We run a group of hospitals and want a hospital bed that drives itself, with the patient lying in it, between ward, lift and theatre.
Our own technicians will keep the beds running, and we pay for every repair.

1. 200 beds a year. This is a premium product: we pay for safety and long life.
2. Carries a 250 kg patient on a lying surface of at least 1,900 x 800 mm.
3. Travels through doors 1,300 mm wide and 2,100 mm high, and fits lift cars 1,500 x 2,700 mm.
4. Weighs no more than 320 kg empty.
5. Drives at 1 m/s or more on the level, climbs 1:12 ramps fully loaded, and crosses lift sills with a 5 mm step.
6. Runs 4 hours on a charge at an average 400 W, at 48 V like our other driverless carriers. Recharges within 6 hours from a 230 V C13 lead while its head end stands against a wall.
7. Mattress top goes from 850 mm or lower to 950 mm or higher. Backrest rises to at least 60 degrees, knees to at least 25.
8. For resuscitation, staff drop the backrest flat by hand from either side.
9. Side protection goes up with one hand. It and the end boards withstand 500 N at the top; the end boards lift out without tools.
10. Meets IEC 60601-2-52 for beds and ISO 3691-4 for driverless trucks, including a person lying on the floor.
11. With a flat battery, staff can free the bed and push it, even if it is parked head to the wall.
12. Works from 15 to 40 °C and withstands spills and disinfectant.
13. Technicians change the battery without a hoist.
14. The maker is a tube and sheet fabricator. There is no money for injection moulds or casting tools, and welding is done by hand in simple jigs.

---

**What a loaded bed on a ramp demands**

I plan on 280 kg empty, so 530 kg with the patient. With 0.02 rolling resistance, a 1:12 ramp takes 530 x 9.81 x (0.083 + 0.02) = 536 N. A 5 mm step under both foot castors is the short peak. Other governing cases are 250 kg sitting in one place and 500 N on a raised rail or end board.

**Three masses: base, lifting deck, arch**

The base carries wheels, battery and most of the electronics. The deck rises on lifts and carries the mattress frames, rails and boards. An arch over the head end holds the lidar and touch screen, and rises with the deck.

| Choice | Taken | Weighed against it | Why that loses |
|---|---|---|---|
| Drive wheels | Two at the head end, x 2,157 | Two amidships | Each drive reaches in to 154 from the bed's middle, so the control box would lose its place between the scissors, where service reaches it |
| Deck lift | Two scissors | Single-stage columns between the frames | A 300 stroke needs a column over 300 long; the frames lie 237 apart |
| Side rails | Sink through the deck rim | Hinged, hanging outside | Lowered, they would cover the bumper strips on the deck's flanks |
| Middle castors | On sprung carriers | Fixed to the chassis | At a ramp crest they would take weight off the drive wheels |

Head-end drive has a price: the foot corners swing 2.2 m about the axle, so tight corners need planning.

**Grip, sills and braking**

Each drive wheel is 230 across, with a 400 W servo motor, a 30:1 planetary gearbox and a spring brake. Two 6205 bearings carry the wheel, so the gearbox carries only torque. At 1.3 kN a wheel, the outer bearing sees 1.3 x 40 / 28 = 1.9 kN.

Castors are 150 across. With 2.6 kN on the foot pair, a 5 mm step takes 1.0 kN. The drives peak at 2 x 70 / 0.115 = 1.2 kN. Castors of 100 would need 1.26 kN and stall.

The four middle castors hang on two hinged carriers that rise 290 x sin 6.75° = 34 mm. A 1:12 crest needs up to 580 x 1,212 / 1,792 / 12 = 33 there, so little is left over.

Brakes worn by a fifth give 2 x 2 x 30 x 0.8 / 0.115 = 835 N. With 0.2 s of delay the bed stops from 1.2 m/s in 0.7 m on the level and 1.2 m down the ramp. The scanner's field ahead is therefore 1.6 m. These stops need friction of 835 / 2,600 = 0.32 under the drive wheels, more once braking takes weight off them, and the sill 1,000 / 2,600 = 0.38. A wet floor may give less, so grip is to be measured there, and speed and field set by it.

**Need against supply on each axis**

| Axis | Needs | Has |
|---|---|---|
| Drive, each wheel | 536 x 0.115 / 2 = 31 Nm | 1.27 x 30 x 0.9 = 34 Nm |
| Lift, lowest deck | 3.8 kN for deck and patient | 2 x 10 kN x 266 / 680 = 7.8 kN |
| Backrest | half the patient at 0.4 m, 490 Nm, plus its frame | 6 kN x 0.104 m = 620 Nm at its worst angle |
| Knee | 80 kg of legs at 0.35 m, 275 Nm, plus the frames | 6 kN x 0.11 m = 660 Nm |

Lift and backrest actuators have self-locking screws, so they hold without power. Lowered, the deck lies on six steel rests instead of the scissors. A bellows closes the opening, and a safety edge under the deck's skirt stops and reverses the lift.

**Rails that vanish into the deck**

In the guard notch a rail's top stands at 985, which is 225 over the mattress; the standard asks for 220. Lowered, it lies 35 below the mattress top.

A rail is 25 mm polyethylene, too soft alone, so a bent 15 x 20 x 3 steel tube runs through its posts and top bar. If one post took the full 500 N, it would see 500 x 398 / 662 = 301 MPa against 355. Spring reels carry most of the weight. A ramp pushes the latch bolts out of the middle notch, so one pull raises the rail; lowering needs both latches drawn. At each end 2 mm of play takes up the plastic's growth in warmth.

**Flat in seconds, and no trapped fingers**

A recessed lever on each side pulls the backrest actuator's quick release by cable: 2 x 35 x sin 17.5° = 21 mm, where 15 is needed. It sits in the fixed rim, so the hand is clear of the falling backrest. Gaps of 25 stay open under the moving panels' edges, closed to the eye by soft rubber flaps.

**What 200 a year allows**

| Pieces | Material | Process and what it asks |
|---|---|---|
| Chassis, scissors, deck and mattress frames | S355 tube, 6 mm lugs | Sawn, laser cut, welded in jigs; pivots reamed in line afterwards |
| Pins, axles, board posts | C45; board posts 42CrMo4, quenched and tempered | Turned |
| Hub housings, wheel rims | 6061-T6 | Turned |
| Panels, pans, control box | 5052-H32 sheet | Laser cut and bent |
| Side covers, arch skins | ABS V0, 3 mm | Hot bent, so curved one way only |
| End caps, nose | ABS V0 | Thermoformed; caps have 1 degree of draft |
| Rails, boards, gap strips | Polyethylene plate | Routed from both faces |
| Rail guides | Acetal | Milled |
| Arch frame | 6063-T6 tube | Bent as T4, since the outside stretches 25 / 172 = 15 per cent, then aged; welded |

At the foot, the cover seams lie where the corners end, which keeps double curvature in the small formed caps. Welded frames scatter, so scissor pivots and rail guides have shim packs.

**Supply, sensing and leads**

The 48 V, 40 Ah battery gives 1,920 Wh, or 4.8 h at 400 W. The charger's 10 A would refill it in 4 h, but the current tapers towards the end. Its inlet is in the flank, clear of the wall.

Safety scanners look out through open slots at both ends. A radar in the nose covers a person on the floor at the foot; the tail scanner sees at z 153. Radars watch the flanks and drop sensors the floor edge. The bed drives only with the deck down and all four rails at guard height.

Power climbs to the deck along the far arms of the head scissor and signals along the near arms, with a free bow at the crossing. Most units outside the control box are sealed.

**Building it and getting back in**

Weld and coat the frames; fit castors, drives, battery and control box; pin on the scissors; add the base covers; pin on the deck, already built up with rails, mattress frames and arch; then fit the panels, mattress and boards.

For service, raise the deck and peel off the bellows' lower edge. Two people slide the 22 kg battery out between the scissors. If the battery is dead, a 24 V service pack in a flank socket raises the deck. Pull handles in the tail and behind the nose panel free brakes and castor locks through cables.

**Check against the brief**

1. 200 a year: met by the processes chosen; cost not costed. Long life: fatigue of the welds in scissors and frames is to be worked out.
2. Patient and surface: 250 kg isn't shown yet; slats, frames and scissor arms are to be calculated with all of it in one place, load test due; 2,100 x 880, met.
3. Doors and lift: met, 1,116 wide, 1,648 high with the deck down, 2,360 long.
4. Mass: to be weighed. The program's estimate is 250 kg; I plan on 280 to be safe.
5. Speed: 3,000 / 30 / 60 x 3.14 x 0.23 = 1.2 m/s forwards, met. In reverse the bed keeps to 0.7 m/s, for the reason given under 10. Ramp torque is tight, reaching 33 of 34 Nm if the bed weighs 320 kg, and rolling resistance and gearbox loss are guesses. The 70 Nm peak covers a short climb; the motors' heating on a long one is to be worked out. Sill: to be tested.
6. Running time: met by calculation with a new battery, 4.8 h; once it has lost a fifth of its capacity, 3.8 h are left. Technicians must therefore change it when it holds less than 4 x 400 = 1,600 Wh, 83 per cent of new, which means buying batteries sooner. Charging: 4 h at full current; the time with the tapering end is to be tested.
7. Heights 760 to 1,060, backrest 70 degrees, knees 30: met.
8. Hand release from both sides: met; drop time to be tested.
9. Rails at 500 N: the steel cores hold by calculation, the plastic guides are to be tested. End boards: the posts hold 500 N at mid-width, 250 x 415 / 402 = 258 MPa; a push at a corner can load one post with all of it, 500 x 415 / 402 = 516 MPa, more than C45 bears. The posts are therefore of quenched and tempered 42CrMo4, which yields at 750 or more. They run 320 up into the boards, pressed in for the first 120 and let in like the rails' cores above. If they ended at 120, a corner push would put 500 x 295 / 3,958 = 37 MPa on the polyethylene's 38 x 25 edge, which yields at about 25; as it is, 500 x 95 / 3,958 = 12 MPa is left. The same push bears on a socket's upper edge with 500 x 490 / 72 = 3.4 kN. The round socket, 40 clear of its member, sees 3,400 x 40 / 413 = 330 MPa of 355, too close beside a weld; the slotted one's flat 1.5 wall would bulge. Both need thicker walls. Then the corner push, the sockets under it and the polyethylene itself are to be tested. The boards lift out of their sockets by hand: met. Raising effort to be tested.
10. IEC 60601-2-52: rail gaps met by calculation, where under 60 or over 318 is wanted. Guides and latches fill most of a narrow gap between the two rails on a side, so it cannot close to 60. It is therefore 1,168 - 835 = 333, or 329 once both rails have used their 2 of play. That costs cover: the rails guard 54 per cent of the mattress, where a gap of 183 would leave 61 but could trap a patient. The long rail weighs 5.5 kg, or 54 N, so its spring reel pulls 48 N; one of 55 would not let it sink. Left bare, the 70 between rail and footboard and the 82 between the short rail and the arch would probably miss the same limits. A strip 22 thick down each edge of the footboard's inner face narrows the first to 48, which leaves room for the board's play. A strip screwed to each leg of the arch narrows the second to 42, and starts 50 above the deck to leave the latch's thumb slide free. The rest of that standard, and ISO 3691-4: to be assessed. A person on the floor, taken as 200 high, reaches the tail scanner's 153; whether the nose radar sees one in time is to be tested. The drop sensors see the floor 0.8 m ahead of the foot castors but only 0.66 m beyond the drive axle, less than the 0.7 m stop from 1.2 m/s. The safety controller therefore holds the bed to 0.7 m/s in reverse, from which it stops in 0.3 m on the level and 0.5 m down the ramp. On ramps that end at stairs the map sets the same limit, because from 1.2 m/s the bed would need 1.2 m; whether a map may do so is part of the assessment.
11. Freeing by hand from both ends: met; pushing effort to be tested.
12. Temperature: rail play suffices, as 710 x 0.0002 x 20 = 2.8 of 4 is used at 40 °C. The ABS sides don't fit yet: they grow 2,166 x 0.00009 x 20 = 3.9, the steel under them 0.5, and their two seams are 0.5 each. They need wider seams and slotted screw holes. The electronics, which have no fan, are to be tested at 40 °C. Spills and disinfectant: to be tested.
13. Battery change without a hoist: met, with two people.
14. No injection moulds or casting tools: met.

One habit must be taught: staff pull the rails up before lowering the deck. A forgotten rail's legs would run down into slots in the base and could shear a finger, so the safety controller lets the lift lower only while all four rail switches report the guard notch.

The changes, calculations, tests and assessments named above come before release.

design.py (build123d, millimetres) builds the pieces and their assembly, and ends with product, the parts list, where each made piece names the folder of its shop programs. Its other words: bodies: what moves as one, the first standing still; joins: how the copies of a body hold; joints: a tree, each at 0 in the pose drawn; stops: copies that meet at the end of a range; loops: pins that close a linkage; couples: gears, screws, belts and cables; rolls: how it runs on the floor; springs: their two ends; cables: drawn only; order: each copy with the way it comes from, and how far; show: about six seconds of the product at work; along: threaded on before the wire is fixed; slings: cloth or cord fast to two bodies; carries: the load of its use; yearly: how many are made in a year; spec: the ratings, loads, sizes and flows of such a product; drives: what moves each axis; tools: tool points with their payload. Part 1 of 6:

FILE: design.py
"""Self-driving hospital bed: a wheeled base, a deck on two scissor lifts, and an arch over the head end.

X runs from the foot face to the head, Y across, Z up from the floor.
"""

import math
from collections import defaultdict

from build123d import *


# ---------------------------------------------------------------- covers
HALF_WIDTH = 535
COVER, SEAM_GAP = 3, 0.5
DRAFT = 1  # bands and caps lean in toward the top
LEAN = math.tan(math.radians(DRAFT))
EDGE_R = 8
FOOT_R, HEAD_R = 100, 40
FOOT_SEAM = 100  # the covers part where the corners end
BASE_END, BASE_SEAM = 2315, 2266
BAND_BOTTOM, BAND_TOP, BAND_RIM = 332, 440, 456
FAIRING_TOP_X, FAIRING_BOTTOM_X, FAIRING_BOTTOM = 1719, 1946, 85
FAIRING_RADII = 65, 150
TAIL_BOTTOM = 163
DECK_END, DECK_SEAM = 2335, 2200
DECK_BOTTOM, DECK_TOP, DECK_RIM = 450, 590, 430
RIM_SCREW_Y = 468
SKIRT_INSET, SKIRT_BOTTOM, SKIRT_TOP = 15, 80, 365
SKIRT_Y = HALF_WIDTH - SKIRT_INSET
SKIRT_END = 2030
NOSE_SEAM, NOSE_CREASE, NOSE_SLOPE, NOSE_EDGE_R = 215, 259, 45, 6
HATCH = [(20, 458, 15), (80, 494, 150), (208, 500, 6)]  # down the slope, half width, radius
HATCH_GAP = 3
HATCH_LEDGE, HATCH_LEDGE_V = (800, 32, 1), (23, 205)
MAGNET, MAGNET_SHIFT, MAGNET_Y = (12, 2), 9.5, range(-380, 381, 76)  # neodymium discs
NOSE_WINDOW, NOSE_WINDOW_Z, SCAN_SLOT, PANE = (360, 64), 300, (336, 44), 2
TAIL_SKIRT, DROP_SLOT, TAIL_SLOT = (920, 118), (60, 20), (680, 36)
BELLY_LIP, BELLY_LIP_X, BELLY_LIP_R, BELLY_LIP_EDGE = (740, 20, 12), 255, 14, 4
BELLY_LIP_SCREWS, LIP_SCREW_DEPTH = (-280, 0, 280), 5  # along it, and from its back
SPACER_LENGTH, SPACER_Z, SPACER_HEIGHT = 250, 336, 24
SPACER_X = 510, 1120, 1730
CLEAT, CLEAT_X = (80, 15), (550, 1200, 1600, 1970)
NOSE_CLEAT, NOSE_CLEAT_Y, NOSE_CLEAT_SCREW = 25, 150, 16
TAIL_BRACKET, TAIL_BRACKET_Y = (40, 40), 200  # wide, high
EDGE_BULB, EDGE_LEG = (9, 6), (3, 10)  # safety edge, wide and high: under the deck's skirt, and behind it
FASCIA, FOOT_WINDOW, FASCIA_OPENING, FASCIA_Z = (672, 105), (500, 87), (476, 75), 523
STRIP_X, STRIP_HEIGHT, STRIP_R, STRIP_Z = (220, 1720), 76, 25, 519
PALM_X, PALM_D = 150, 75
PALM_LEAD, STRIP_LEAD, LEAD_HOLE = (PALM_X + 20, STRIP_Z), (1660, 545), 8
HEAD_WINDOW, STOP_AT, SWITCH_HOLE = (130, 40), (200, 535), 22.5
FLANK_FITTINGS, INLET_X, FITTING_Z = {"Service socket": 2080, "Key switch": 2140}, 2210, 330  # in the far band, clear of the wall that the head parks at
INLET_CUTOUT, INLET_PITCH, INLET_FLANGE, INLET_BACK = (28, 32), 40, (50, 36, 5), 33  # IEC 60320 C14 with a drawer for two fuses 5 x 20
INLET_MOUTH, INLET_MOUTH_RISE, INLET_PIN, INLET_PINS = (24.5, 16.5, 17), 5.5, (2, 4), [(-7, -2, 12), (7, -2, 12), (0, 2, 15)]  # for a C13 plug; pins: place, length
SWITCH_THREAD, SWITCH_BACK, SWITCH_NUT = 22, 32, (30, 6)  # M22x1.5
FREEWHEEL_BACK, FREEWHEEL_ROD, FREEWHEEL_PULL, FREEWHEEL_GRIP = 70, 8, 20, (70, 14, 25)  # grip: long, thick, off the cover
FREEWHEEL_Z, FOOT_FREEWHEEL, FOOT_FREEWHEEL_BACK, FREEWHEEL_POST = 380, (200, 185), 40, 40  # one handle in the tail, one behind the nose panel

# ---------------------------------------------------------------- arch
ARCH_X, ARCH_HALF, ARCH_TOP, ARCH_R = (1668, 2305), 555, 1550, 200
ARCH_WALL, ARCH_BOTTOM, ARCH_LIP, EDGING_R = 55, 490, 12, 26
EDGING_DEPTH, EDGING_WALL, LINER = 30, 2.5, 2
HOOP_TUBE = ARCH_WALL - COVER - LINER, 30, 2
HOOP_DEPTH = COVER + HOOP_TUBE[0] / 2
ARCH_MID, HOOP_Y = sum(ARCH_X) / 2, ARCH_HALF - HOOP_DEPTH
SKIN_LENGTH = ARCH_X[1] - ARCH_X[0] - 2 * ARCH_LIP
LINER_LENGTH = SKIN_LENGTH - 2 * (EDGING_DEPTH + SEAM_GAP)
ARCH_BAY = LINER_LENGTH - 2 * HOOP_TUBE[1]
ARCH_TIE_Z = 950, 1330
HOOP_X = ARCH_MID - (ARCH_BAY + HOOP_TUBE[1]) / 2
ARCH_STRIP, ARCH_STRIP_X, ARCH_STRIP_Z = (110, 345, 12), 1628, 812.5  # long, high, thick; its foot edge, 42 from the short rail; its middle, so that it starts 50 above the deck
ARCH_STRIP_SCREWS, ARCH_STRIP_SINK = (-140, 0, 140), (9, 4)  # from its middle; counterbore
ARCH_BOLT_X, ARCH_BOLT_Y, ARCH_FOOT = (ARCH_MID - 185, ARCH_MID + 185), 514, (44, 10)
ARCH_LEAD_D, ARCH_SPACER_D, TRIM_CORE = 16, 18, 9
SCREEN, SCREEN_BACK, SCREEN_X, SCREEN_Z = (412, 192, 6), (380, 164, 32), 1992, 1197
VESA = 100  # VESA MIS-D 100, four M4
SCREEN_PLATE, PLATE_WINDOW, LIDAR_PLATE = (130, 3), (140, 70), (120, 4)
LIDAR_D, LIDAR_HEIGHT, PLINTH_HEIGHT, PLINTH_BORE, LIDAR_PITCH = 104, 72, 26, 50, 52

# ---------------------------------------------------------------- rails, boards and mattress
PANEL, PANEL_R, PANEL_EDGE, PANEL_SINK, SLOT_R = 25, 45, 4, 10, 9
RAIL_Y, RAIL_TOP, RAIL_MARGIN = 497.5, 887, 46
RAIL_RISE = 98  # a rail stands in its middle notch and pulls up to its guard notch, over the 220 above the mattress of IEC 60601-2-52
RAIL_TRAVEL = 260  # from the guard notch down to below the mattress' top; the hand slot stays above the rim
RAIL_DROP = RAIL_TRAVEL - RAIL_RISE
RAIL_BOTTOM, RAIL_WAIST = 451 - RAIL_RISE, 578 - RAIL_RISE  # at guard height the legs still fill their guides, and the panel the rim's slot
RAIL_LEG, RAIL_TONGUE, LOW_SINK_Z = 55, 30, (500, 585)
RAILS = {"long": (125, 835), "short": (1168, 1586)}  # 333 apart: IEC 60601-2-52 wants under 60 or over 318
RAIL_SLOT_Z = 821, 850
LONG_WINDOW_Z, LONG_MULLION, LONG_SINK_Z = (742, 794), 95, (615, 714)
SHORT_WINDOW_Z, SHORT_SINK_Z = (731, 779), (615, 685)
RAIL_PASS, RAIL_END_PLAY = 4, 2  # room round a rail in the rims, and at each end for its growth up to 48 degrees C
GROOVE_INSET, GROOVE_WIDTH, GROOVE_DEPTH, GROOVE_LENGTH, GROOVE_R = 17, 11, 8, RAIL_TRAVEL + 7, 3.5
CORE, CORE_EDGE = (15, 20, 3), 4.5  # drawn steel tube in each rail, and its corners' radius
CORE_INSET, CORE_DROP, CORE_R, CORE_BOTTOM = 33, 16, 30, RAIL_BOTTOM + 14  # from the rail's ends, from its top
CORE_GROOVE, INLAY, INLAY_PLAY = 16, 2, 0.2  # a welded strip shuts the core in
GUIDE_WIDTH, GUIDE_HEIGHT, GUIDE_WEB, GUIDE_CHEEK, GUIDE_PLAY = 50, 134, 14, 40, 0.4
GUIDE_Z = DECK_TOP - COVER - GUIDE_HEIGHT / 2
GUIDE_SCREWS, GUIDE_LATCH, GUIDE_BOLT_HOLE = (-38, 21), 41, 8.4  # above the guide's middle; a close fit, which keeps the latch upright
GUIDE_SHIM, SHIM_PACK = (24, 1), 2  # wide, thick; on each face of a guide's plate, and moved from one to the other to take up the welded frame's scatter
STOP_Z = GUIDE_Z - GUIDE_LATCH
GROOVE_Z = STOP_Z + (RAIL_DROP - RAIL_RISE) / 2
GUIDE_ROLLER, ROLLER_AT, ROLLER_POCKET, DOWEL = (14, 12), (8, 59), (13, 17), (6, GUIDE_WIDTH)  # across, wide; from the guide's back and middle; wide, deep
DOWEL_HOLE, GUIDE_ROLLER_BORE = 5.97, 6.1  # 6 reamer, undersize; stock drill
GUIDE_SETBACK = ROLLER_AT[0] + GUIDE_ROLLER[0] / 2 + RAIL_END_PLAY
GUIDE_SINK, WASHER = (17, 6), (16, 1.6, 8.4)  # counterbore, and the ISO 7089 M8 washer
LATCH_Z, LATCH_THROW, LATCH_BOLT, LATCH_HOLE, LATCH_BODY = GUIDE_Z + GUIDE_LATCH, 11, 8, 8.75, 44
NOTCHES = {"middle": (LATCH_Z, 9), "guard": (LATCH_Z - RAIL_RISE, LATCH_THROW)}  # holes for the bolts in both ends of a rail: height, depth
RAMP, RAMP_ANGLE, RAMP_RUN_OUT = (9.5, 7, 17), 18, 7  # under the middle notch: deep from the rail's end, level length, deep from its inner face
LATCH_D, LATCH_PILOT, LATCH_SEAT, LATCH_FOOT = 18, 12, 12.2, (20, 10)  # foot: wide, thick
LATCH_THUMB, THUMB, THUMB_SLOT = 24, (18, 14), (35, 18)  # behind the latch's face; long, wide
RAIL_SWITCH, RAIL_SWITCH_NUT = (8, 32), (13, 4)  # a reed switch in the middle of a guide's cheek: thread, length; its lock nut
RAIL_MAGNET, RAIL_MAGNET_SINK, RAIL_MAGNET_Z = (8, 8), 1, GUIDE_Z - RAIL_RISE  # in each stop groove's floor; it faces the switch in the guard notch
RAIL_MAGNET_HOLE = 7.91, 9.5  # 5/16 inch reamer, undersize; deep
REEL_D, REEL_WIDTH, REEL_DROP, REEL_FLANGE, REEL_SCREW = 46, 32, 28, (80, 3), 32  # a rail's balancer, hung under the rim tube
TAPE, TAPE_EYE, TAPE_SCREW_Z, REEL_PASS = (20, 0.4), 8, RAIL_BOTTOM + 14, 2
BOARD_WIDTH, BOARD_MARGIN, BOARD_MULLION, BOARD_SINK_BOTTOM = 940, 38, 44, 612
BOARDS = {"foot": (42, 940, (856, 884), 828), "head": (2248, 1005, (932, 960), 902)}  # x, top, slot, top of the sunk panel
POST_Y, POST_D, POST_LENGTH, POST_SUNK, POST_KNURL = (BOARD_WIDTH - BOARD_MARGIN) / 2, 16, 75, 320, (85, 112)
POST_PRESSED, POST_GROOVE = 120, 16.4  # pressed into a bore so far; above it a post lies in a groove, shut like a rail core's
BOARD_STRIP = 24, 22  # wide, thick; narrows the gap between footboard and long rail
POST_BORE = 15.9  # 5/8 inch reamer, oversize
SOCKET_D, SOCKET_BORE, POST_HOLE = 20, 16.6, 20
BED_X, BED_HALF, BED_SKIRT, MATTRESS_TOP, MATTRESS_R = (80, 2180), 440, DECK_TOP + 1.5, 760, 18
PILLOW, PILLOW_X = (330, 640, 46), 1995
AIR_CELLS, AIR_CELL_R, FOAM_TOP, FOAM_BASE, FOAM_BORDER, FOAM_WEB = 5, 25, 20, 10, 40, 10  # in the mattress
SCREW_DENT = 14, 4  # where the panels' screw heads press into the mattress
HINGE_Z, KNEE_X, THIGH_X, BACK_X = 616, 780, 1130, 1380
BACK_RANGE, THIGH_RANGE = 70, 30
SECTION_TAIL, TORQUE_OFFSET, BACK_ARM = 20, 45, 120
TRAY, TRAY_R, FLAP = 1.5, 3, 2  # the panels' sheet and inside radius; the rubber flaps along their sides
FINGER_GAP = 25  # stays open under all that is rigid on a moving section, IEC 60601-2-52
TRAY_GAP, SEAT_GAP, CALF_RELIEF = 26, 45, 16  # from the hinges: 25 stays open between the panels at every angle; the calf panel's heel dips
FOLDS = {"knee": (KNEE_X, "calf", "thigh", 0), "thigh": (THIGH_X, "thigh", "seat", THIGH_RANGE), "back": (BACK_X, "seat", "back", BACK_RANGE)}  # hinge, sections, how far it shuts
FOLD_ROOT, KNEE_FOLD, TICKING = 10, 40, 2  # half widths of the mattress' folds, at a hinge that shuts and over the knee; its cover
TRAYS = {"calf": (BED_X[0], KNEE_X - TRAY_GAP), "thigh": (KNEE_X + TRAY_GAP, THIGH_X - TRAY_GAP), "seat": (THIGH_X + TRAY_GAP, BACK_X - SEAT_GAP), "back": (BACK_X + TRAY_GAP, BED_X[1])}
SLATS = {"calf": range(135, 728, 148), "thigh": (840, 960), "seat": (1180, 1310), "back": range(1572, 2161, 147)}
BACK_REST_X, THIGH_REST_X, REST_PLAY = 2080, 825, 0.2
CPR_X, CPR_CUP, CPR_WALL, CPR_END, CPR_SCREW = 1076.5, (125, 26, 50), 2, 12, 56  # a release lever in the rim between the rails, on each side
CPR_PIVOT, CPR_PIN, CPR_BLADE, CPR_CRANK, CPR_SWING = (-34, -8), 6, (60, 18, 8), 35, 35  # from the middle of the cup's top; it draws 21 of cable
CALF_ROLLER, CALF_TRAVEL, CALF_LEG = (135, 579), 84, 34
LEVER_LENGTH, LEVER_ANGLE, BED_ACTUATOR_Y = 130, 35, 150
BED_ANCHOR_MEMBER, BED_ANCHOR_REACH = 500, 65  # from the hinge, and from that member

# ---------------------------------------------------------------- frames: all
RAIL_TUBE, ANCHOR_TUBE, PUSH_TUBE = (40, 60, 1.5), (40, 60, 3), (50, 50, 2.5)  # wide, high, wall
SQUARE_TUBE, TORQUE_TUBE = (40, 40, 1.5), (40, 40, 2)
ARM_TUBE, SIDE_TUBE, LIGHT_TUBE, THIN_TUBE, TIE_TUBE = (20, 50, 1.5), (20, 40, 1.5), (20, 20, 1.5), (20, 20, 1.2), (25, 25, 1.5)
TUBE_PLUG = 8
THIN, LUG, THICK = 4, 6, 10  # steel plate
FRAME_Y = 392
FRAME_IN, FRAME_OUT = FRAME_Y - RAIL_TUBE[0] / 2, FRAME_Y + RAIL_TUBE[0] / 2
CHASSIS_X, CHASSIS_BOTTOM = (120, 2260), 210
CHASSIS_TOP = CHASSIS_BOTTOM + RAIL_TUBE[1]
MEMBER_Z, MEMBER_TOP = CHASSIS_BOTTOM + SIDE_TUBE[1] / 2, CHASSIS_BOTTOM + SIDE_TUBE[1]
BELLY_BEARERS, BOX_BEARERS, BATTERY_BEARERS, BEARER_BOTTOM = (230, 550), (1125, 1425), (1520, 1770), 85
BEARER_X = BELLY_BEARERS + BOX_BEARERS + BATTERY_BEARERS
BEARER_TOP = BEARER_BOTTOM + LIGHT_TUBE[1]
BEARER_SCREW_Y, BELLY_SCREW_Y = 325, (-250, 250)
BELLY, BELLY_X, BELLY_DRAIN = 1, (200, SKIRT_END), (60, 600)  # drains under box and battery: shorter than the bearers' pitch by, wide
BELLY_WINDOWS, BELLY_WINDOW_WIDTH = ((290, 520), (580, 1090)), 460  # under the foot lift, whose actuator is sealed
BELLY_SEAM = 1440  # just past a bearer: each length of the belly pan fits the router, which breaks its edges
EDGE_BREAK = 0.3  # on cut edges that a hand meets under the bed
PAN, PAN_X, PAN_HALF, TRIM_SHEET = 1.5, (60, 2295), 480, 1  # the top pan and the bellows' frame are of the thinner sheet
PAN_TOP = BAND_TOP - COVER
PAN_POST_X, PAN_POST_WIDTH = (150, 620, 1150, 1700, 2030), 20
PAN_NUTS = [(x, side * y) for x, y in ((80, 300), (2282, 300), (2230, RIM_SCREW_Y)) for side in (-1, 1)]
BELLOWS_X, BELLOWS_HALF, BELLOWS_DEPTH, BELLOWS_FOLDS, BELLOWS_R, CLOTH = (104, 2236), 452, 34, 12, 50, 1
BELLOWS_TAB_X = 500, 1200, 1900
DECK_FRAME_TOP = DECK_TOP - COVER - SQUARE_TUBE[1]
DECK_FRAME_BOTTOM = DECK_FRAME_TOP - SQUARE_TUBE[1]
DECK_FRAME_Z = (DECK_FRAME_TOP + DECK_FRAME_BOTTOM) / 2
DECK_FRAME_X = BOARDS["foot"][0] + SQUARE_TUBE[0] / 2, BOARDS["head"][0] - SQUARE_TUBE[0] / 2
CAP_POST_X, CAP_POST_D = (80, 2215), 16
OUTRIGGER_Y = 380, 524
RIM_TUBE_Y, RIM_TUBE_SCREWS = 446, (160, 420, 690, 950, 1200, 1550)
RIM_TUBE_BOTTOM = DECK_TOP - COVER - LIGHT_TUBE[1]
CPR_Y, CPR_MOUTH = RIM_TUBE_Y + (LIGHT_TUBE[0] + CPR_CUP[1]) / 2, (CPR_CUP[0] - 2 * CPR_END, CPR_CUP[1] - 2 * CPR_WALL)
FLOOR, FLOOR_X, FLOOR_HALF, FLOOR_LIP = 1, (1530, DECK_SEAM - 2), 454, (690, 14)  # under the backrest; lips: long, high

# ---------------------------------------------------------------- pivots and lifts: all
PIN_D, SMALL_PIN_D, PIN_PLAY, END_PLAY = 16, 12, 0.05, 0.6
CLIPS = {PIN_D: (12, 23, 1.3), SMALL_PIN_D: (9, 18.5, 1.1)}  # DIN 6799: groove, outside, thickness
BUSH_WALL, PIVOT_GAP, FORK_GAP, ROLLER_D, ROLLER_PLAY = 1, 3.5, 1.5, 30, 0.7
SHIMS, SHIM_PLAY = (36, 2, 16.2), 0.25  # across, thick, bore: a pack in each pivot's gap and one under its clip; moving washers between them takes up 2 either way
TRACK_WEBS, LIFT_TRACK_WEBS = (10, 10), (15, 20)  # beyond a slot's ends, and over it: the lifts' rollers pull on that strip
BOSS_D, WELD_PLAY, LEAD_IN, FLOAT = 22, 0.25, 0.5, 8  # float: the head lift's upper pivot takes up the two frames' difference in length
INNER_Y = 354  # inner face of the inner arms, and of the thigh and back frames
OUTER_Y = INNER_Y + ARM_TUBE[0] + PIVOT_GAP
TRACK_Y = OUTER_Y + ARM_TUBE[0] + PIVOT_GAP
LIFT_PIVOT_X, LIFT_TRAVEL, ARM, ARM_TAIL, PIVOT_RISE = (250, 2150), 300, 700, 20, 36
LOW_PIN_Z, HIGH_PIN_Z = CHASSIS_TOP + PIVOT_RISE, DECK_FRAME_BOTTOM - PIVOT_RISE
ARM_ANGLE = math.degrees(math.asin((HIGH_PIN_Z - LOW_PIN_Z) / ARM))
SPAN = ARM * math.cos(math.radians(ARM_ANGLE))
ROLLER_TRAVEL = SPAN - math.sqrt(ARM**2 - (HIGH_PIN_Z - LOW_PIN_Z + LIFT_TRAVEL) ** 2)
DECK_REST, DECK_REST_X = (24, DECK_FRAME_BOTTOM - CHASSIS_TOP - REST_PLAY), (190, 1060, 2090)  # wide, high; posts on the chassis rails
ROLLER_OVERRUN = 3  # the lifts' slots run on past the lowest deck, so that it lands on its rests
ARM_TIE, PUSH_TIE, PUSH_EYE = 80, 480, (430, -35)  # along the arm
LOW_TIE = 540  # with the deck raised, the battery passes under it
LIFT_STROKE, BED_STROKE, STROKE_SPARE = 150, 160, 5  # the end switches are set short of both ends
ANCHOR_MEMBER, ANCHOR_EYE = 130, (200, 130)  # from the pivot; the eye's height
EYE_WIDTH, EYE_R, FORK_R, ROD_D, ROD_EYE = 34, 14, 17, 30, 20
WORM_BOX, WORM_MOTOR_Y = (66, 118), 70  # from the rear eye
FORK_Y = (EYE_WIDTH + FORK_GAP + LUG) / 2

# ---------------------------------------------------------------- wheels
WHEEL_X, WHEEL_D, WHEEL_FACE, WHEEL_WIDTH, WHEEL_ARCH = 2157, 230, 545, 75, 119
TYRE_WIDTH, RIM_D, DISC_D = 32, 200, 198
CASTOR_D, CASTOR_WIDTH, CASTOR_TREAD, CASTOR_CAP_D = 150, 62, 22, 136
CASTOR_X = 365, 735, 945
CASTOR_Y = 410
CASTOR_TRAIL, CASTOR_HEIGHT, CASTOR_SWEEP, LOCK = 25, 165, 112, (90, 36, 20)  # lock: the housing on a foot castor
LOCK_TOP = CASTOR_HEIGHT + LOCK[2]
CASTOR_BLOCK = 30, 60, 402  # long, wide, centre
CARRIER_X, CARRIER_LENGTH, CARRIER_ARM, CARRIER_BAR, CARRIER_PLATE = 840, 298, 22, (386, 434), 10
CARRIER_PIVOT_Y, CARRIER_PIVOT_Z = 120, 105  # near the axles' height, so that a rising wheel stays clear of the skirt
CARRIER_TOP = CASTOR_HEIGHT + CARRIER_PLATE
CARRIER_RANGE = 0, 6.75  # 35 up at the castors, from a level floor; it also droops 8 into dips
SPRING_Y, SPRING_PITCH, SPRING_D, SPRING_WIRE, SPRING_COILS, SPRING_FREE = 452, 50, 32, 3, 9, 113  # 100 N each as fitted, 250 N at the stop
PERCH, PERCH_Z, PERCH_SLOT = (90, 60), 261, (21, 17)  # slot: wide, and the rod's swing
SPRING_LENGTH = PERCH_Z - CARRIER_TOP
SPRING_ROD_D, SPRING_ROD_THREAD, SPRING_DROOP = 18, 8, 9

# Drive module, measured outward from the bed's middle: all
DRIVE_PAD, DRIVE_BOLT_X, DRIVE_PLATE = (110, 50), (-39, -13, 13, 39), 8
DRIVE_BOLT_RISE = CHASSIS_BOTTOM + RAIL_TUBE[1] / 2 - WHEEL_D / 2
GEARBOX_FACE = FRAME_OUT + THICK
GEARBOX_D, GEARBOX_LENGTH, GEARBOX_RATIO = 80, 100, 30
PILOT_D, BOLT_CIRCLE, GEAR_SHAFT_D, GEAR_SHAFT, GEAR_KEY = 60, 70, 20, 32, (6, 2.8)  # size 80 gearbox face
MOTOR_SIDE, MOTOR_PILOT, MOTOR_SHAFT_D, MOTOR_FLANGE = 60, 50, 14, 8  # size 60 servo flange
MOTOR_LENGTH, BRAKE_LENGTH, ENCODER_LENGTH, MOTOR_KEY = 100, 40, 28, (5, 2)
MOTOR_PLUGS, MOTOR_PLUG_RISE = (85, 122, 154), 38  # power, brake and encoder, behind the flange
BRAKE_LEVER = 38, 7, -110  # where the release cable enters
AXLE_D, BEARING_D, BEARING_WIDTH, AXLE_KEY = 25, 52, 15, (8, 7, 4, 18)  # 6205; DIN 6885 key: wide, high, sunk, long
HOUSING_D, HOUSING_THROAT, SPIGOT, SLEEVE_D, SLEEVE = 86, 46, 4, 32, 13
SOCKET_START, SOCKET_OUTSIDE, BEARING_Y, BEARING_SEAT = 428, 38, 460, 51.98  # seat 52 N7
HOUSING_START = GEARBOX_FACE + DRIVE_PLATE
HOUSING_END = BEARING_Y + 2 * BEARING_WIDTH + SLEEVE
HUB_CAP, HUB_CAP_SINK, SEAL_D, SEAL_WIDTH = 12, 6.5, 42, 7
WEB_Y, WEB, RIM_WALL, RIM_RIB, WEB_HOLES = HOUSING_END + SLEEVE, 18, 4.5, 3, ((14, 25, 73), (7, 20, 41))  # rings of holes: count, size, radius

# ---------------------------------------------------------------- electrics: all
BATTERY, BATTERY_X, BATTERY_TRAY, STRAP_Y, STRAP_WIDTH, STRAP_FOOT = (265, 420, 140), 1645, (340, 690, 1.5), 140, 30, 28
BATTERY_POLES, BATTERY_PLUG, POLE_HEIGHT, BATTERY_GRIP = [(-70, 75), (-30, 75)], (-50, -75), 14, (110, 28, 22)
BATTERY_DRAIN = 180, 340  # under the battery, between its bearers
BATTERY_RIM, BATTERY_STOP, STOP_RELIEF = 22, 120, 3  # the tray's rims; a tab as high is bent up from its floor at each end of the battery: wide, and the cut round it
BOX, BOX_X, BOX_WALL, BOX_LIP, GROMMET_D = (330, 690, 110), 1275, 1.2, 22, 40
BOX_PORTS, BOX_PORT_Z, LID_SCREW_Y = [(1, -275), (1, 0), (1, 275), (-1, 0), (-1, -210)], 72, (-300, 300)
BOARD_STANDOFF, PCB = 10, 1.6
UNITS = {  # long, wide, high
    "Servo drive": (140, 76, 40), "Navigation computer": (130, 180, 55), "Converter 24 V": (115, 200, 50), "Converter 12 V": (100, 130, 38),
    "Actuator controller": (120, 80, 40), "Charger": (200, 100, 60), "Contactor": (70, 56, 60), "Deck hub": (120, 110, 32), "Drop sensor": (44, 34, 22),
    "Safety controller": (130, 70, 40), "Side radar": (90, 40, 70), "Nose radar": (90, 40, 70),
}
IN_BOX = [("Servo drive", 70, -265), ("Servo drive", 70, 265), ("Navigation computer", -70, -210), ("Converter 24 V", -70, 10),
          ("Converter 12 V", -70, 215), ("Actuator controller", 70, -20), ("Safety controller", 75, -110)]
TERMINAL_ROW, TERMINAL_PITCH = 22, 13  # on the safety controller
PCBS = {"Power board": ((100, 150), (75, 125)), "Safety board": ((130, 60), (75, -187))}  # size, place in the box
SOCKETS = {  # upright plugs, from the middle of each board
    "Power board": {"battery": (30, -52), "contactor": (30, 20), "converter 24": (-34, -48), "converter 12": (-34, -18), "near drive": (-34, 16), "far drive": (-34, 48)},
    "Safety board": {"supply": (-42, 21), "logic": (-18, 21), "controller": (14, 21), "coil": (42, 21), "near drive": (-30, -21), "far drive": (30, -21)},
}
BATTERY_PIN_PITCH, FUSE_X, FUSE_PEG = 7.2, -8, 2.4  # XT60 plug, ATO fuse holder
ON_BATTERY_TRAY = [("Charger", 0, -280), ("Contactor", 0, 280)]
DECK_SHELF, DECK_SHELF_X, SHELF_LEDGE, ON_DECK_SHELF = (130, 300), 1695, 20, [("Actuator controller", 20, 80), ("Deck hub", 20, -80)]
EARTH_Y, EARTH_STUD, EARTH_TAG = 230, (5, 12, 6.5, 0.8), (10, 18, 0.8)  # thread, length, flange and its height; eye, reach, thickness
DROP_X, DROP_SINK, DROP_TILT, DROP_PLATE = (150, 2230), 30, 17, (48, 52)  # under the chassis rails' ends; each sees the floor 590 ahead of it
DROP_Y = FRAME_Y + UNITS["Drop sensor"][2] / 2
RADAR_X, RADAR_Y = (550, 1380), 479
ANTENNA, ANTENNA_X, ANTENNA_Z = (30, 105, 8), 1050, 270  # upright behind each plastic skirt, between the sinking rails and 100 clear of the chassis
NOSE_RADAR_X, RADAR_PLATE = 175, (80, 96)  # it looks through the nose panel, lower than a person who lies on the floor
SCANNER, SCANNER_X, SCANNER_SHELF, SCANNER_SCREW, SHELF_WINDOW = (100, 100, 80), (82, 2255), (110, 90), (30, 35), (66, 50)
SCANNER_BASE, SCANNER_CAP = 34, 8
TAIL_SCAN_Z = CHASSIS_BOTTOM - THIN - (SCANNER_BASE + SCANNER[2] - SCANNER_CAP) / 2  # the head's scanner hangs under the chassis
CAMERA, CAMERA_X, CAMERA_LENSES, CAMERA_SCREW, LENS_D = (25, 90, 25), (19, 2316), (-30, 0, 30), (5, 22.5), 16
CAMERA_PLATE, CAMERA_REACH = (84, 70), 31
CAMERA_Z = DECK_FRAME_BOTTOM - THIN - CAMERA[2] / 2

# ---------------------------------------------------------------- fasteners
# Every thread in metal on the chassis, drives, carriers and arch gets medium threadlocker.
PITCH = {3: 0.5, 4: 0.7, 5: 0.8, 6: 1, 8: 1.25, 12: 1.75}
CLEAR = {3: 3.4, 4: 4.5, 5: 5.5, 6: 6.6, 8: 9}
CAP_HEADS = {5: (8.5, 4), 6: (10, 5), 8: (13, 6)}  # ISO 4762: head, key
BUTTON_HEADS = {3: (5.7, 1.65, 2), 4: (7.6, 2.2, 2.5), 5: (9.5, 2.75, 3), 6: (10.5, 3.3, 4), 8: (14, 4.4, 5)}  # ISO 7380: head, height, key
TAPPING_D, TAPPING_PILOT, TAPPING_CLEAR, TAPPING_HEAD = 4.2, 3.3, 5, 3.5
CLINCH_HOLE, STANDOFF_HOLE = 6.4, 4.2

SIDES = -1, 1
X, Y, Z = Vector(1, 0, 0), Vector(0, 1, 0), Vector(0, 0, 1)
UPWARD = Align.CENTER, Align.CENTER, Align.MIN
DOWNWARD = Align.CENTER, Align.CENTER, Align.MAX
FORWARD = Align.MIN, Align.CENTER, Align.CENTER


# ================================================================ sketching aids
def outline(corners):
    """A flat face through corners (x, y) or (x, y, radius)."""
    points, runs, edges = [Vector(*c[:2]) for c in corners], [], []
    for k, corner in enumerate(corners):
        here, radius = points[k], corner[2] if len(corner) > 2 else 0
        back, on = (points[k - 1] - here).normalized(), (points[(k + 1) % len(points)] - here).normalized()
        half = math.radians(back.get_angle(on)) / 2
        reach = radius / math.tan(half)
        runs.append((here + back * reach, radius and here + (back + on).normalized() * (radius / math.sin(half) - radius), here + on * reach))
    for (start, middle, end), following in zip(runs, runs[1:] + runs[:1]):
        if isinstance(middle, Vector):
            edges.append(Edge.make_three_point_arc(start, middle, end))
        if (following[0] - end).length > 1e-6:
            edges.append(Edge.make_line(end, following[0]))
    face = Face(Wire(edges))
    return face if face.normal_at().Z > 0 else -face


def folded(path, thickness, radius):
    """The section of a bent sheet: one face follows the path, the material lies on its left, bends have that inside radius."""
    points = [Vector(*p) for p in path]
    lefts = [Z.cross(b - a).normalized() for a, b in zip(points, points[1:])]
    near, far = [], []
    for point, before, after in zip(points, lefts[:1] + lefts, lefts + lefts[-1:]):
        turn = before.cross(after).Z
        radii = (0, 0) if abs(turn) < 1e-9 else (radius + thickness, radius) if turn > 0 else (radius, radius + thickness)
        across = point + (before + after) * (thickness / (1 + before.dot(after)))
        near.append((point.X, point.Y, radii[0]))
        far.append((across.X, across.Y, radii[1]))
    return outline(near + far[::-1])


def tangent(point, centre, radius, side):
    """Where a line from the point touches the circle; side 1 passes with the circle on its left."""
    dx, dy = point[0] - centre[0], point[1] - centre[1]
    angle = math.atan2(dy, dx) + side * math.acos(radius / math.hypot(dx, dy))
    return centre[0] + radius * math.cos(angle), centre[1] + radius * math.sin(angle)


def corners_of(length, width):
    return [(i * length / 2, j * width / 2) for i in SIDES for j in SIDES]


def bolt_circle():
    return corners_of(BOLT_CIRCLE / math.sqrt(2), BOLT_CIRCLE / math.sqrt(2))


def seat(at, out):
    """The place of a screw, pin or hole that opens toward out."""
    return Plane(origin=at, z_dir=out).location


def drill(at, out, diameter, depth, point=False):
    """A hole into the piece being built; a blind one ends in the drill's point."""
    with Locations(seat(at, out)):
        Cylinder(diameter / 2, depth, align=DOWNWARD, mode=Mode.SUBTRACT)
        if point:
            with Locations((0, 0, -depth)):
                Cone(0, diameter / 2, 0.3 * diameter, align=DOWNWARD, mode=Mode.SUBTRACT)


def tap(at, out, size, depth):
    """A blind thread, its core drilled three pitches deeper."""
    drill(at, out, size, depth)
    drill(at, out, size - PITCH[size], depth + 3 * PITCH[size], point=True)


def tube(section, length, across=(), upright=(), top=(), bottom=()):
    """Rectangular tube along X about the origin. across, upright: (x, diameter) through both walls; top, bottom: x of screw pilots in one wall."""
    wide, high, wall = section
    with BuildPart() as piece:
        with BuildSketch(Plane.YZ):
            RectangleRounded(wide, high, 2 * wall)
            RectangleRounded(wide - 2 * wall, high - 2 * wall, wall, mode=Mode.SUBTRACT)
        extrude(amount=length / 2, both=True)
        for x, diameter in across:
            drill((x, wide / 2, 0), Y, diameter, wide)
        for x, diameter in upright:
            drill((x, 0, high / 2), Z, diameter, high)
        for way, pilots in ((1, top), (-1, bottom)):
            for x in pilots:
                drill((x, 0, way * high / 2), Z * way, TAPPING_PILOT, wall + 1)
    return piece.part


def plate(length, width, thickness, radius, holes=()):
    """A flat rectangle lying on z = 0, with holes (x, y, diameter)."""
    with BuildPart() as piece:
        with BuildSketch():
            RectangleRounded(length, width, radius)
            for x, y, diameter in holes:
                with Locations((x, y)):
                    Circle(diameter / 2, mode=Mode.SUBTRACT)
        extrude(amount=thickness)
    return piece.part


def disc(diameter, thickness, bore=0):
    with BuildPart() as piece:
        with BuildSketch():
            Circle(diameter / 2)
            if bore:
                Circle(bore / 2, mode=Mode.SUBTRACT)
        extrude(amount=thickness)
    return piece.part


def turned(profile):
    """A round piece about Z from its half section (radius, z)."""
    with BuildPart() as piece:
        with BuildSketch(Plane.XZ):
            add(outline(profile))
        revolve(axis=Axis.Z)
    return piece.part


def ring(outside, bore, length, edge=0.5):
    """A sleeve on z = 0 with all four edges broken."""
    r, b = outside / 2, bore / 2
    return turned([(b + edge, 0), (r - edge, 0), (r, edge), (r, length - edge), (r - edge, length), (b + edge, length), (b, length - edge), (b, edge)])


def fork_plate(root, eye):
    """One cheek of a fork, upright in XZ: from the corners at its root out to a round eye for the small pin."""
    with BuildPart() as piece:
        with BuildSketch(Plane.XZ):
            add(outline([*root, tangent(root[-1], eye, FORK_R, 1), tangent(root[0], eye, FORK_R, -1)]))
            with Locations(eye):
                Circle(FORK_R)
                Circle(SMALL_PIN_D / 2, mode=Mode.SUBTRACT)
        extrude(amount=LUG / 2, both=True)
    return piece.part


def track(rise, travel, webs=TRACK_WEBS, overrun=0):
    """A slotted plate that stands on a rail; the roller starts at x = 0 and runs toward -x. overrun: spare slot behind its start."""
    half, crown = ROLLER_D / 2 + webs[0], rise + ROLLER_D / 2 + webs[1]
    with BuildPart() as piece:
        with BuildSketch(Plane.XZ):
            add(outline([(-travel - half, 0), (overrun + half, 0), (overrun + half, crown, half - 5), (-travel - half, crown, half - 5)]))
            with Locations(((overrun - travel) / 2, rise + ROLLER_PLAY / 2 - 0.05)):
                SlotCenterToCenter(travel + overrun, ROLLER_D + ROLLER_PLAY, mode=Mode.SUBTRACT)
        extrude(amount=LUG / 2, both=True)
    return piece.part


# ================================================================ covers
def band_y(z):
    return HALF_WIDTH - (z - BAND_BOTTOM) * LEAN


def deck_y(z):
    return HALF_WIDTH - (z - DECK_BOTTOM) * LEAN


CAPS = {  # bottom, top, height of the full width, corner radius, depth
    "band foot": (BAND_BOTTOM, BAND_TOP, BAND_BOTTOM, FOOT_R, FOOT_SEAM),
    "band head": (TAIL_BOTTOM, BAND_TOP, BAND_BOTTOM, HEAD_R, BASE_END - BASE_SEAM),
    "deck foot": (DECK_BOTTOM, DECK_TOP, DECK_BOTTOM, FOOT_R, FOOT_SEAM),
    "deck head": (DECK_BOTTOM, DECK_TOP, DECK_BOTTOM, HEAD_R, DECK_END - DECK_SEAM),
}


def cap_body(which, inset=0, below=0, length=500):
    """The solid whose end an end cap covers: its face at x = 0, running toward +x."""
    bottom, top, widest, corner, _ = CAPS[which]
    grow = (widest - bottom + below) * LEAN - inset
    with BuildPart() as body:
        with BuildSketch(Plane.XY.offset(bottom - below)):
            with Locations((length / 2, 0)):
                RectangleRounded(length + 2 * grow, 2 * (HALF_WIDTH + grow), corner + grow)
        extrude(amount=top - inset - bottom + below, taper=DRAFT)
        fillet(body.edges().group_by(Axis.Z)[-1], EDGE_R - inset)
    return body.part


def cap_face(which, y, z):
    """The leaning end face of a cap at that spot, its x across the bed."""
    return Plane(origin=((z - CAPS[which][2]) * LEAN, y, z), x_dir=-Y, z_dir=(-1, 0, LEAN))


def end_cap(which, on_top, in_face, slot=None, thumbs=()):
    """A thermoformed end. on_top: holes (x, y, diameter); in_face: holes (y, z, diameter); thumbs: the latches' openings (x, y)."""
    with BuildPart() as cap:
        add(cap_body(which))
        add(cap_body(which, COVER, below=1), mode=Mode.SUBTRACT)
        split(bisect_by=Plane.YZ.offset(CAPS[which][4] - SEAM_GAP), keep=Keep.BOTTOM)
        for x, y, diameter in on_top:
            drill((x, y, CAPS[which][1]), Z, diameter, COVER + 1)
        for y, z, diameter in in_face:
            face = cap_face(which, y, z)
            drill(face.origin + face.z_dir, face.z_dir, diameter, COVER + 2)
        if slot:
            with BuildSketch(Plane.YZ.offset(-5)):
                with Locations((0, TAIL_SCAN_Z)):
                    RectangleRounded(*slot, 6)
            extrude(amount=15, mode=Mode.SUBTRACT)
        if thumbs:
            with BuildSketch(Plane.XY.offset(CAPS[which][1])):
                with Locations(thumbs):
                    RectangleRounded(*THUMB_SLOT, 4)
            extrude(amount=-COVER, mode=Mode.SUBTRACT)
    return cap.part


def make_band_foot_cap():
    return end_cap("band foot", [(x, y, CLEAR[5]) for x, y in PAN_NUTS if x < FOOT_SEAM], [])


def make_band_head_cap():
    on_top = [(BASE_END - x, y, CLEAR[5]) for x, y in PAN_NUTS if x > BASE_SEAM]
    return end_cap("band head", on_top, [(0, FREEWHEEL_Z, SWITCH_HOLE)], TAIL_SLOT)


def deck_cap_holes(board_x, post_x):
    return [hole for side in SIDES for hole in ((board_x, side * POST_Y, POST_HOLE), (post_x, side * FRAME_Y, CLEAR[5]))]


def make_deck_foot_cap():
    return end_cap("deck foot", deck_cap_holes(BOARDS["foot"][0], CAP_POST_X[0]), [(y, CAMERA_Z, LENS_D) for y in CAMERA_LENSES],
                   thumbs=[(thumb_slots()[0], side * RAIL_Y) for side in SIDES])


def make_deck_head_cap():
    # Lens holes and stop button
    return end_cap("deck head", deck_cap_holes(DECK_END - BOARDS["head"][0], DECK_END - CAP_POST_X[1]),
                   [*((y, CAMERA_Z, LENS_D) for y in CAMERA_LENSES), (*STOP_AT, SWITCH_HOLE)])


def rail_slots():
    """The openings through which the near or far rails sink: centre x, length."""
    return [((a + b) / 2, b - a + 2 * RAIL_PASS) for a, b in RAILS.values()]


def side_face(wall_y, side, x, z):
    """The leaning outer face of a side cover at that spot, its y pointing up."""
    return Plane(origin=(x, side * wall_y(z), z), x_dir=X * -side, z_dir=(0, side, LEAN))


def band_side(side):
    arch = Plane(origin=(0, band_y(0), 0), x_dir=X, z_dir=(0, -1, -LEAN))
    with BuildPart() as band:
        with BuildSketch(Plane.YZ.offset(FOOT_SEAM)):
            add(folded([(band_y(0), 0), (band_y(BAND_TOP), BAND_TOP), (BAND_RIM, BAND_TOP)], COVER, EDGE_R - COVER))
        extrude(amount=BASE_SEAM - FOOT_SEAM)
        with BuildSketch(arch):
            add(outline([(0, -10), (BASE_END, -10), (BASE_END, FAIRING_BOTTOM), (FAIRING_BOTTOM_X, FAIRING_BOTTOM, FAIRING_RADII[1]),
                         (FAIRING_TOP_X, BAND_BOTTOM, FAIRING_RADII[0]), (0, BAND_BOTTOM)]))
            with Locations((WHEEL_X, WHEEL_D / 2)):
                Circle(WHEEL_ARCH)
            with Locations((BASE_SEAM, 0)):
                Rectangle(WHEEL_ARCH, 2 * TAIL_BOTTOM)
        extrude(amount=2 * COVER, both=True, mode=Mode.SUBTRACT)
        with BuildSketch(Plane.XY.offset(BAND_TOP)):  # rail slots and screw holes
            for x, length in rail_slots():
                with Locations((x, RAIL_Y)):
                    RectangleRounded(length, PANEL + 2 * RAIL_PASS, 4)
                with Locations((x, RAIL_Y - PANEL / 2)):
                    RectangleRounded(TAPE[0], 4 * RAIL_PASS + 2, 3)
            with Locations([(x, RIM_SCREW_Y) for x in (*PAN_POST_X, PAN_NUTS[-1][0])]):
                Circle(CLEAR[5] / 2)
        extrude(amount=-COVER, mode=Mode.SUBTRACT)
        if side < 0:
            mirror(about=Plane.XZ, mode=Mode.REPLACE)
        else:
            with BuildSketch(side_face(band_y, side, INLET_X, FITTING_Z)):  # openings for the fittings
                RectangleRounded(*INLET_CUTOUT, 1)
                with GridLocations(INLET_PITCH, 0, 2, 1):
                    Circle(CLEAR[3] / 2)
                with Locations([(INLET_X - x, 0) for x in FLANK_FITTINGS.values()]):
                    Circle(SWITCH_HOLE / 2)
            extrude(amount=2 * COVER, both=True, mode=Mode.SUBTRACT)
    return band.part

def make_near_band():
    return band_side(-1)


def make_far_band():
    return band_side(1)


def guide_ends():
    """For each rail guide: its rail, the x of its back, and the way its channel opens."""
    return [(rail, x - way * GUIDE_SETBACK, way) for rail, ends in RAILS.items() for x, way in zip(ends, (1, -1))]


def latch_ends():
    """A latch sits behind each guide's plate and shims, so that a rail is borne at both ends."""
    return [(rail, x - way * (LUG + 2 * SHIM_PACK), way) for rail, x, way in guide_ends()]


def thumb_slots():
    return [x - way * (LATCH_THUMB + LATCH_THROW / 2) for _, x, way in latch_ends()]


def deck_side(side):
    with BuildPart() as surround:
        with BuildSketch(Plane.YZ.offset(FOOT_SEAM)):
            add(folded([(HALF_WIDTH, DECK_BOTTOM), (deck_y(DECK_TOP), DECK_TOP), (DECK_RIM, DECK_TOP)], COVER, EDGE_R - COVER))
        extrude(amount=DECK_SEAM - FOOT_SEAM)
        with BuildSketch(Plane.XY.offset(DECK_TOP)):  # openings in the rim
            for x, length in rail_slots():
                with Locations((x, RAIL_Y)):
                    RectangleRounded(length, PANEL + 2 * RAIL_PASS, 4)
            with Locations([(x, RAIL_Y) for x in thumb_slots()[1:]]):
                RectangleRounded(*THUMB_SLOT, 4)
            with Locations((CPR_X, CPR_Y)):
                RectangleRounded(*CPR_MOUTH, 3)
            with Locations([(x, RIM_TUBE_Y) for x in (*RIM_TUBE_SCREWS, *ARCH_BOLT_X)]):
                Circle(TAPPING_CLEAR / 2)
            with Locations([(x, ARCH_BOLT_Y) for x in ARCH_BOLT_X]):
                Circle(ARCH_SPACER_D / 2 + 0.5)
            if side < 0:
                with Locations((ARCH_MID, ARCH_BOLT_Y)):
                    SlotOverall(2 * ARCH_LEAD_D, ARCH_LEAD_D - 2)
        extrude(amount=-COVER, mode=Mode.SUBTRACT)
        for lead in (side_face(deck_y, 1, *spot) for spot in (PALM_LEAD, STRIP_LEAD)):
            drill(lead.origin + lead.z_dir, lead.z_dir, LEAD_HOLE, COVER + 2)
        if side < 0:
            mirror(about=Plane.XZ, mode=Mode.REPLACE)
    return surround.part


def make_near_deck_side():
    return deck_side(-1)


def make_far_deck_side():
    return deck_side(1)


def nose_slope():
    """The undercut face of the nose: x runs down it from the crease, z points out."""
    run, fall = math.cos(math.radians(NOSE_SLOPE)), math.sin(math.radians(NOSE_SLOPE))
    return Plane(origin=(SKIRT_INSET, 0, NOSE_CREASE), x_dir=(run, 0, -fall), z_dir=(-fall, 0, -run))


def nose_body(inset=0, past=40, top=SKIRT_TOP + 60):
    front, back = SKIRT_INSET + inset, NOSE_SEAM + past
    wide, narrow = SKIRT_Y - inset + past * LEAN, SKIRT_Y - inset - (NOSE_SEAM - front) * LEAN
    corner = FOOT_R - SKIRT_INSET - inset
    with BuildPart() as body:
        with BuildSketch():
            add(outline([(front, -narrow, corner), (back, -wide), (back, wide), (front, narrow, corner)]))
        extrude(amount=top)
        split(bisect_by=nose_slope().offset(-inset), keep=Keep.BOTTOM)
        slope = body.faces().filter_by(nose_slope()).sort_by(SortBy.AREA)[-1]
        fillet([e for e in slope.edges() if e.center().X < back - 1], NOSE_EDGE_R - inset)
    return body.part


def hatch_outline():
    return outline([(v, -y, r) for v, y, r in HATCH] + HATCH[::-1])


def make_nose():
    with BuildPart() as nose:
        add(nose_body())
        add(nose_body(COVER, past=45), mode=Mode.SUBTRACT)
        with Locations((0, 0, SKIRT_BOTTOM)):
            Box(NOSE_SEAM - SEAM_GAP, 2 * HALF_WIDTH, SKIRT_TOP - SKIRT_BOTTOM, align=(Align.MIN, Align.CENTER, Align.MIN), mode=Mode.INTERSECT)
        with BuildSketch(nose_slope()):
            add(hatch_outline())
        extrude(amount=COVER + 0.5, both=True, mode=Mode.SUBTRACT)
        with BuildSketch(Plane.YZ.offset(SKIRT_INSET)):
            with Locations((0, NOSE_WINDOW_Z)):
                RectangleRounded(*SCAN_SLOT, 6)
        extrude(amount=COVER, mode=Mode.SUBTRACT)
    return nose.part


def make_nose_panel():
    with BuildPart() as panel:
        with BuildSketch():
            add(hatch_outline())
            offset(amount=-HATCH_GAP)
        extrude(amount=COVER)
    return panel.part


def make_panel_ledge():
    length, width, thickness = HATCH_LEDGE
    return plate(width, length, thickness, 3)


def make_scanner_bezel():
    """Frames the nose's slot, which stays open: a safety scanner may look through no cover but its own."""
    with BuildPart() as bezel:
        with BuildSketch():
            RectangleRounded(*NOSE_WINDOW, 4)
            RectangleRounded(*SCAN_SLOT, 6, mode=Mode.SUBTRACT)
        extrude(amount=PANE)
    return bezel.part


def belly_lip_outline():
    half, high = BELLY_LIP[0] / 2, BELLY_LIP[1]
    return outline([(-half, 0, BELLY_LIP_EDGE + 1), (-half, -high, BELLY_LIP_R), (half, -high, BELLY_LIP_R), (half, 0, BELLY_LIP_EDGE + 1)])


def make_belly_lip():
    """Hangs under the belly pan, ahead of the foot castors; its rounded face is its top."""
    with BuildPart() as lip:
        with BuildSketch():
            add(belly_lip_outline())
        extrude(amount=BELLY_LIP[2])
        fillet(lip.edges().group_by(Axis.Z)[-1], BELLY_LIP_EDGE)
        for x in BELLY_LIP_SCREWS:
            drill((x, 0, LIP_SCREW_DEPTH), Y, TAPPING_PILOT, 14, point=True)
    return lip.part


def make_skirt_side():
    return plate(SKIRT_END - NOSE_SEAM, SKIRT_TOP - SKIRT_BOTTOM, COVER, 1)


def make_tail_skirt():
    # The open slots through which the scanner and the drop sensors look also let the warm air out
    beam = CHASSIS_BOTTOM - DROP_SINK - (BASE_END - COVER - DROP_X[1]) * math.tan(math.radians(DROP_TILT))
    with BuildPart() as skirt:
        with BuildSketch():
            RectangleRounded(*TAIL_SKIRT, 10)
            with Locations((0, TAIL_SCAN_Z - SKIRT_BOTTOM - TAIL_SKIRT[1] / 2)):
                RectangleRounded(*TAIL_SLOT, 6, mode=Mode.SUBTRACT)
            with Locations([(side * FRAME_Y, beam - SKIRT_BOTTOM - TAIL_SKIRT[1] / 2) for side in SIDES]):
                RectangleRounded(*DROP_SLOT, 4, mode=Mode.SUBTRACT)
        extrude(amount=COVER)
    return skirt.part


def spacer_section():
    """Between the upright skirt and the leaning band."""
    gap = band_y(SPACER_Z) - COVER - SKIRT_Y
    return [(0, 0), (gap, 0), (gap - SPACER_HEIGHT * LEAN, SPACER_HEIGHT), (0, SPACER_HEIGHT)]


def make_skirt_spacer():
    with BuildPart() as spacer:
        with BuildSketch(Plane.YZ):
            add(outline(spacer_section()))
        extrude(amount=SPACER_LENGTH / 2, both=True)
    return spacer.part


def make_skirt_cleat():
    with BuildPart() as cleat:
        Box(CLEAT[0], CLEAT[1], CLEAT[1])
        drill((0, 0, CLEAT[1] / 2), Z, TAPPING_PILOT, CLEAT[1])
    return cleat.part


NOSE_FOOT_X = SKIRT_INSET + NOSE_CREASE - BEARER_BOTTOM + COVER * math.sqrt(2)  # the slope's inner face, on the belly pan


def nose_cleat_section():
    return [(0, 0), (NOSE_CLEAT, 0), (NOSE_CLEAT, CLEAT[1]), (-CLEAT[1], CLEAT[1])]


def make_nose_cleat():
    with BuildPart() as cleat:
        with BuildSketch(Plane.YZ):
            add(outline(nose_cleat_section()))
        extrude(amount=CLEAT[0] / 2, both=True)
        drill((0, NOSE_CLEAT_SCREW, CLEAT[1]), Z, TAPPING_PILOT, CLEAT[1])
    return cleat.part


TAIL_SCREW_X = CHASSIS_X[1] - SIDE_TUBE[0] / 2


def make_tail_bracket():
    # Ties the tail cover to the chassis' last member
    floor, reach = CHASSIS_BOTTOM - COVER, BASE_END - TAIL_SCREW_X
    leg = [(cap_face("band head", 0, z).origin.X + COVER, z) for z in (floor + TAIL_BRACKET[1], floor)]
    with BuildPart() as bracket:
        with BuildSketch(Plane.XZ):
            add(folded([*leg, (reach + 15, floor)], COVER, COVER))
        extrude(amount=TAIL_BRACKET[0] / 2, both=True)
        drill((reach, 0, CHASSIS_BOTTOM), Z, TAPPING_CLEAR, COVER)
    return bracket.part


def deck_outline(inset):
    half, end = HALF_WIDTH - inset, DECK_END - inset
    return outline([(inset, -half, FOOT_R - inset), (end, -half, HEAD_R - inset), (end, half, HEAD_R - inset), (inset, half, FOOT_R - inset)])


def make_safety_edge():
    """Runs all round under the deck's skirt, whose lower edge is its z = 0; its leg sticks behind the skirt."""
    with BuildPart() as edge:
        with BuildSketch():
            add(deck_outline(0))
        extrude(amount=-EDGE_BULB[1])
        fillet(edge.edges().group_by(Axis.Z)[0], EDGE_BULB[1] / 2)
        with BuildSketch():
            add(deck_outline(COVER))
        extrude(amount=EDGE_LEG[1], taper=DRAFT)
        with BuildSketch():
            add(deck_outline(COVER + EDGE_LEG[0]))
        extrude(amount=EDGE_LEG[1], mode=Mode.SUBTRACT)
        with BuildSketch():
            add(deck_outline(EDGE_BULB[0]))
        extrude(amount=-EDGE_BULB[1], mode=Mode.SUBTRACT)
    return edge.part


def make_fascia():
    with BuildPart() as fascia:
        with BuildSketch():
            RectangleRounded(*FASCIA, 8)
            RectangleRounded(*FASCIA_OPENING, 4, mode=Mode.SUBTRACT)
        extrude(amount=PANE)
    return fascia.part


def make_foot_window():
    return plate(*FOOT_WINDOW, PANE, 8)


def make_head_window():
    return plate(*HEAD_WINDOW, PANE, 8)


def make_bumper_strip():
    return plate(STRIP_X[1] - STRIP_X[0], STRIP_HEIGHT, COVER, STRIP_R)


# ================================================================ arch
def arch_sweep(section, bottom):
    """A section (x, depth below the outer face) carried up one leg, over the roof and down the other."""
    with BuildPart() as hoop:
        with BuildLine(Plane.YZ) as path:
            FilletPolyline((-ARCH_HALF, bottom), (-ARCH_HALF, ARCH_TOP), (ARCH_HALF, ARCH_TOP), (ARCH_HALF, bottom), radius=ARCH_R)
        with BuildSketch(Plane(origin=(0, -ARCH_HALF, bottom))):
            add(section)
        sweep(path=path.wire())
    return hoop.part


def make_arch_hoop():
    deep, wide, wall = HOOP_TUBE
    with BuildSketch() as section:
        with Locations((0, HOOP_DEPTH)):
            RectangleRounded(wide, deep, 2 * wall)
            RectangleRounded(wide - 2 * wall, deep - 2 * wall, wall, mode=Mode.SUBTRACT)
    with BuildPart() as hoop:
        add(arch_sweep(section.sketch, DECK_TOP))
        for side in SIDES:  # pilots for the strips; those in the head hoop stay empty
            for z in ARCH_STRIP_SCREWS:
                drill((0, side * (HOOP_Y - HOOP_TUBE[0] / 2), ARCH_STRIP_Z + z), Y * -side, TAPPING_PILOT, HOOP_TUBE[2] + 1)
    return hoop.part


def edging_corners(inset=0, past=0):
    """The rounded edge of the lining, from its open back round the outer and the inner side."""
    back, outer, inner = EDGING_DEPTH + past, COVER + inset, ARCH_WALL - inset
    narrow = (EDGING_DEPTH - inset) * LEAN
    return [(back, outer - past * LEAN), (inset, outer + narrow, 5 - inset), (inset, inner - narrow, EDGING_R - inset), (back, inner + past * LEAN)]


def make_arch_edging():
    return arch_sweep(outline(edging_corners() + edging_corners(EDGING_WALL)[::-1]), DECK_TOP + SEAM_GAP)


def trim_section():
    return outline([(0, 0), (0, ARCH_LIP), (-ARCH_LIP, ARCH_LIP, ARCH_LIP / 2), (-ARCH_LIP, 0, ARCH_LIP / 2)])


def make_arch_trim():
    with BuildSketch() as section:
        add(trim_section())
        with Locations((-ARCH_LIP / 2, ARCH_LIP / 2)):
            Circle(TRIM_CORE / 2, mode=Mode.SUBTRACT)
    return arch_sweep(section.sketch, ARCH_BOTTOM)


def arch_skin(screen):
    # The halves meet under the lidar
    with BuildPart() as skin:
        with BuildSketch(Plane.YZ):
            add(folded([(0, ARCH_TOP), (-ARCH_HALF, ARCH_TOP), (-ARCH_HALF, ARCH_BOTTOM)], COVER, ARCH_R - COVER))
        extrude(amount=SKIN_LENGTH / 2, both=True)
        drill((0, 0, ARCH_TOP), Z, LIDAR_D + 1, COVER)
        if screen:
            with BuildSketch(Plane.XZ.offset(ARCH_HALF)):
                with Locations((SCREEN_X - ARCH_MID, SCREEN_Z)):
                    RectangleRounded(SCREEN_BACK[0] + 2, SCREEN_BACK[1] + 2, 6)
            extrude(amount=-COVER, mode=Mode.SUBTRACT)
    return skin.part


def make_near_arch_skin():
    return arch_skin(True)


def make_far_arch_skin():
    return arch_skin(False)


def make_arch_liner():
    half, top = ARCH_HALF - ARCH_WALL, ARCH_TOP - ARCH_WALL
    with BuildPart() as liner:
        with BuildSketch(Plane.YZ):
            add(folded([(-half, DECK_TOP), (-half, top), (half, top), (half, DECK_TOP)], LINER, ARCH_R - ARCH_WALL))
        extrude(amount=LINER_LENGTH / 2, both=True)
        for side in SIDES:
            for z in ARCH_STRIP_SCREWS:
                drill((HOOP_X - ARCH_MID, side * half, ARCH_STRIP_Z + z), Y * -side, TAPPING_CLEAR, LINER)
    return liner.part


def make_arch_tie():
    return tube(TIE_TUBE, ARCH_BAY)
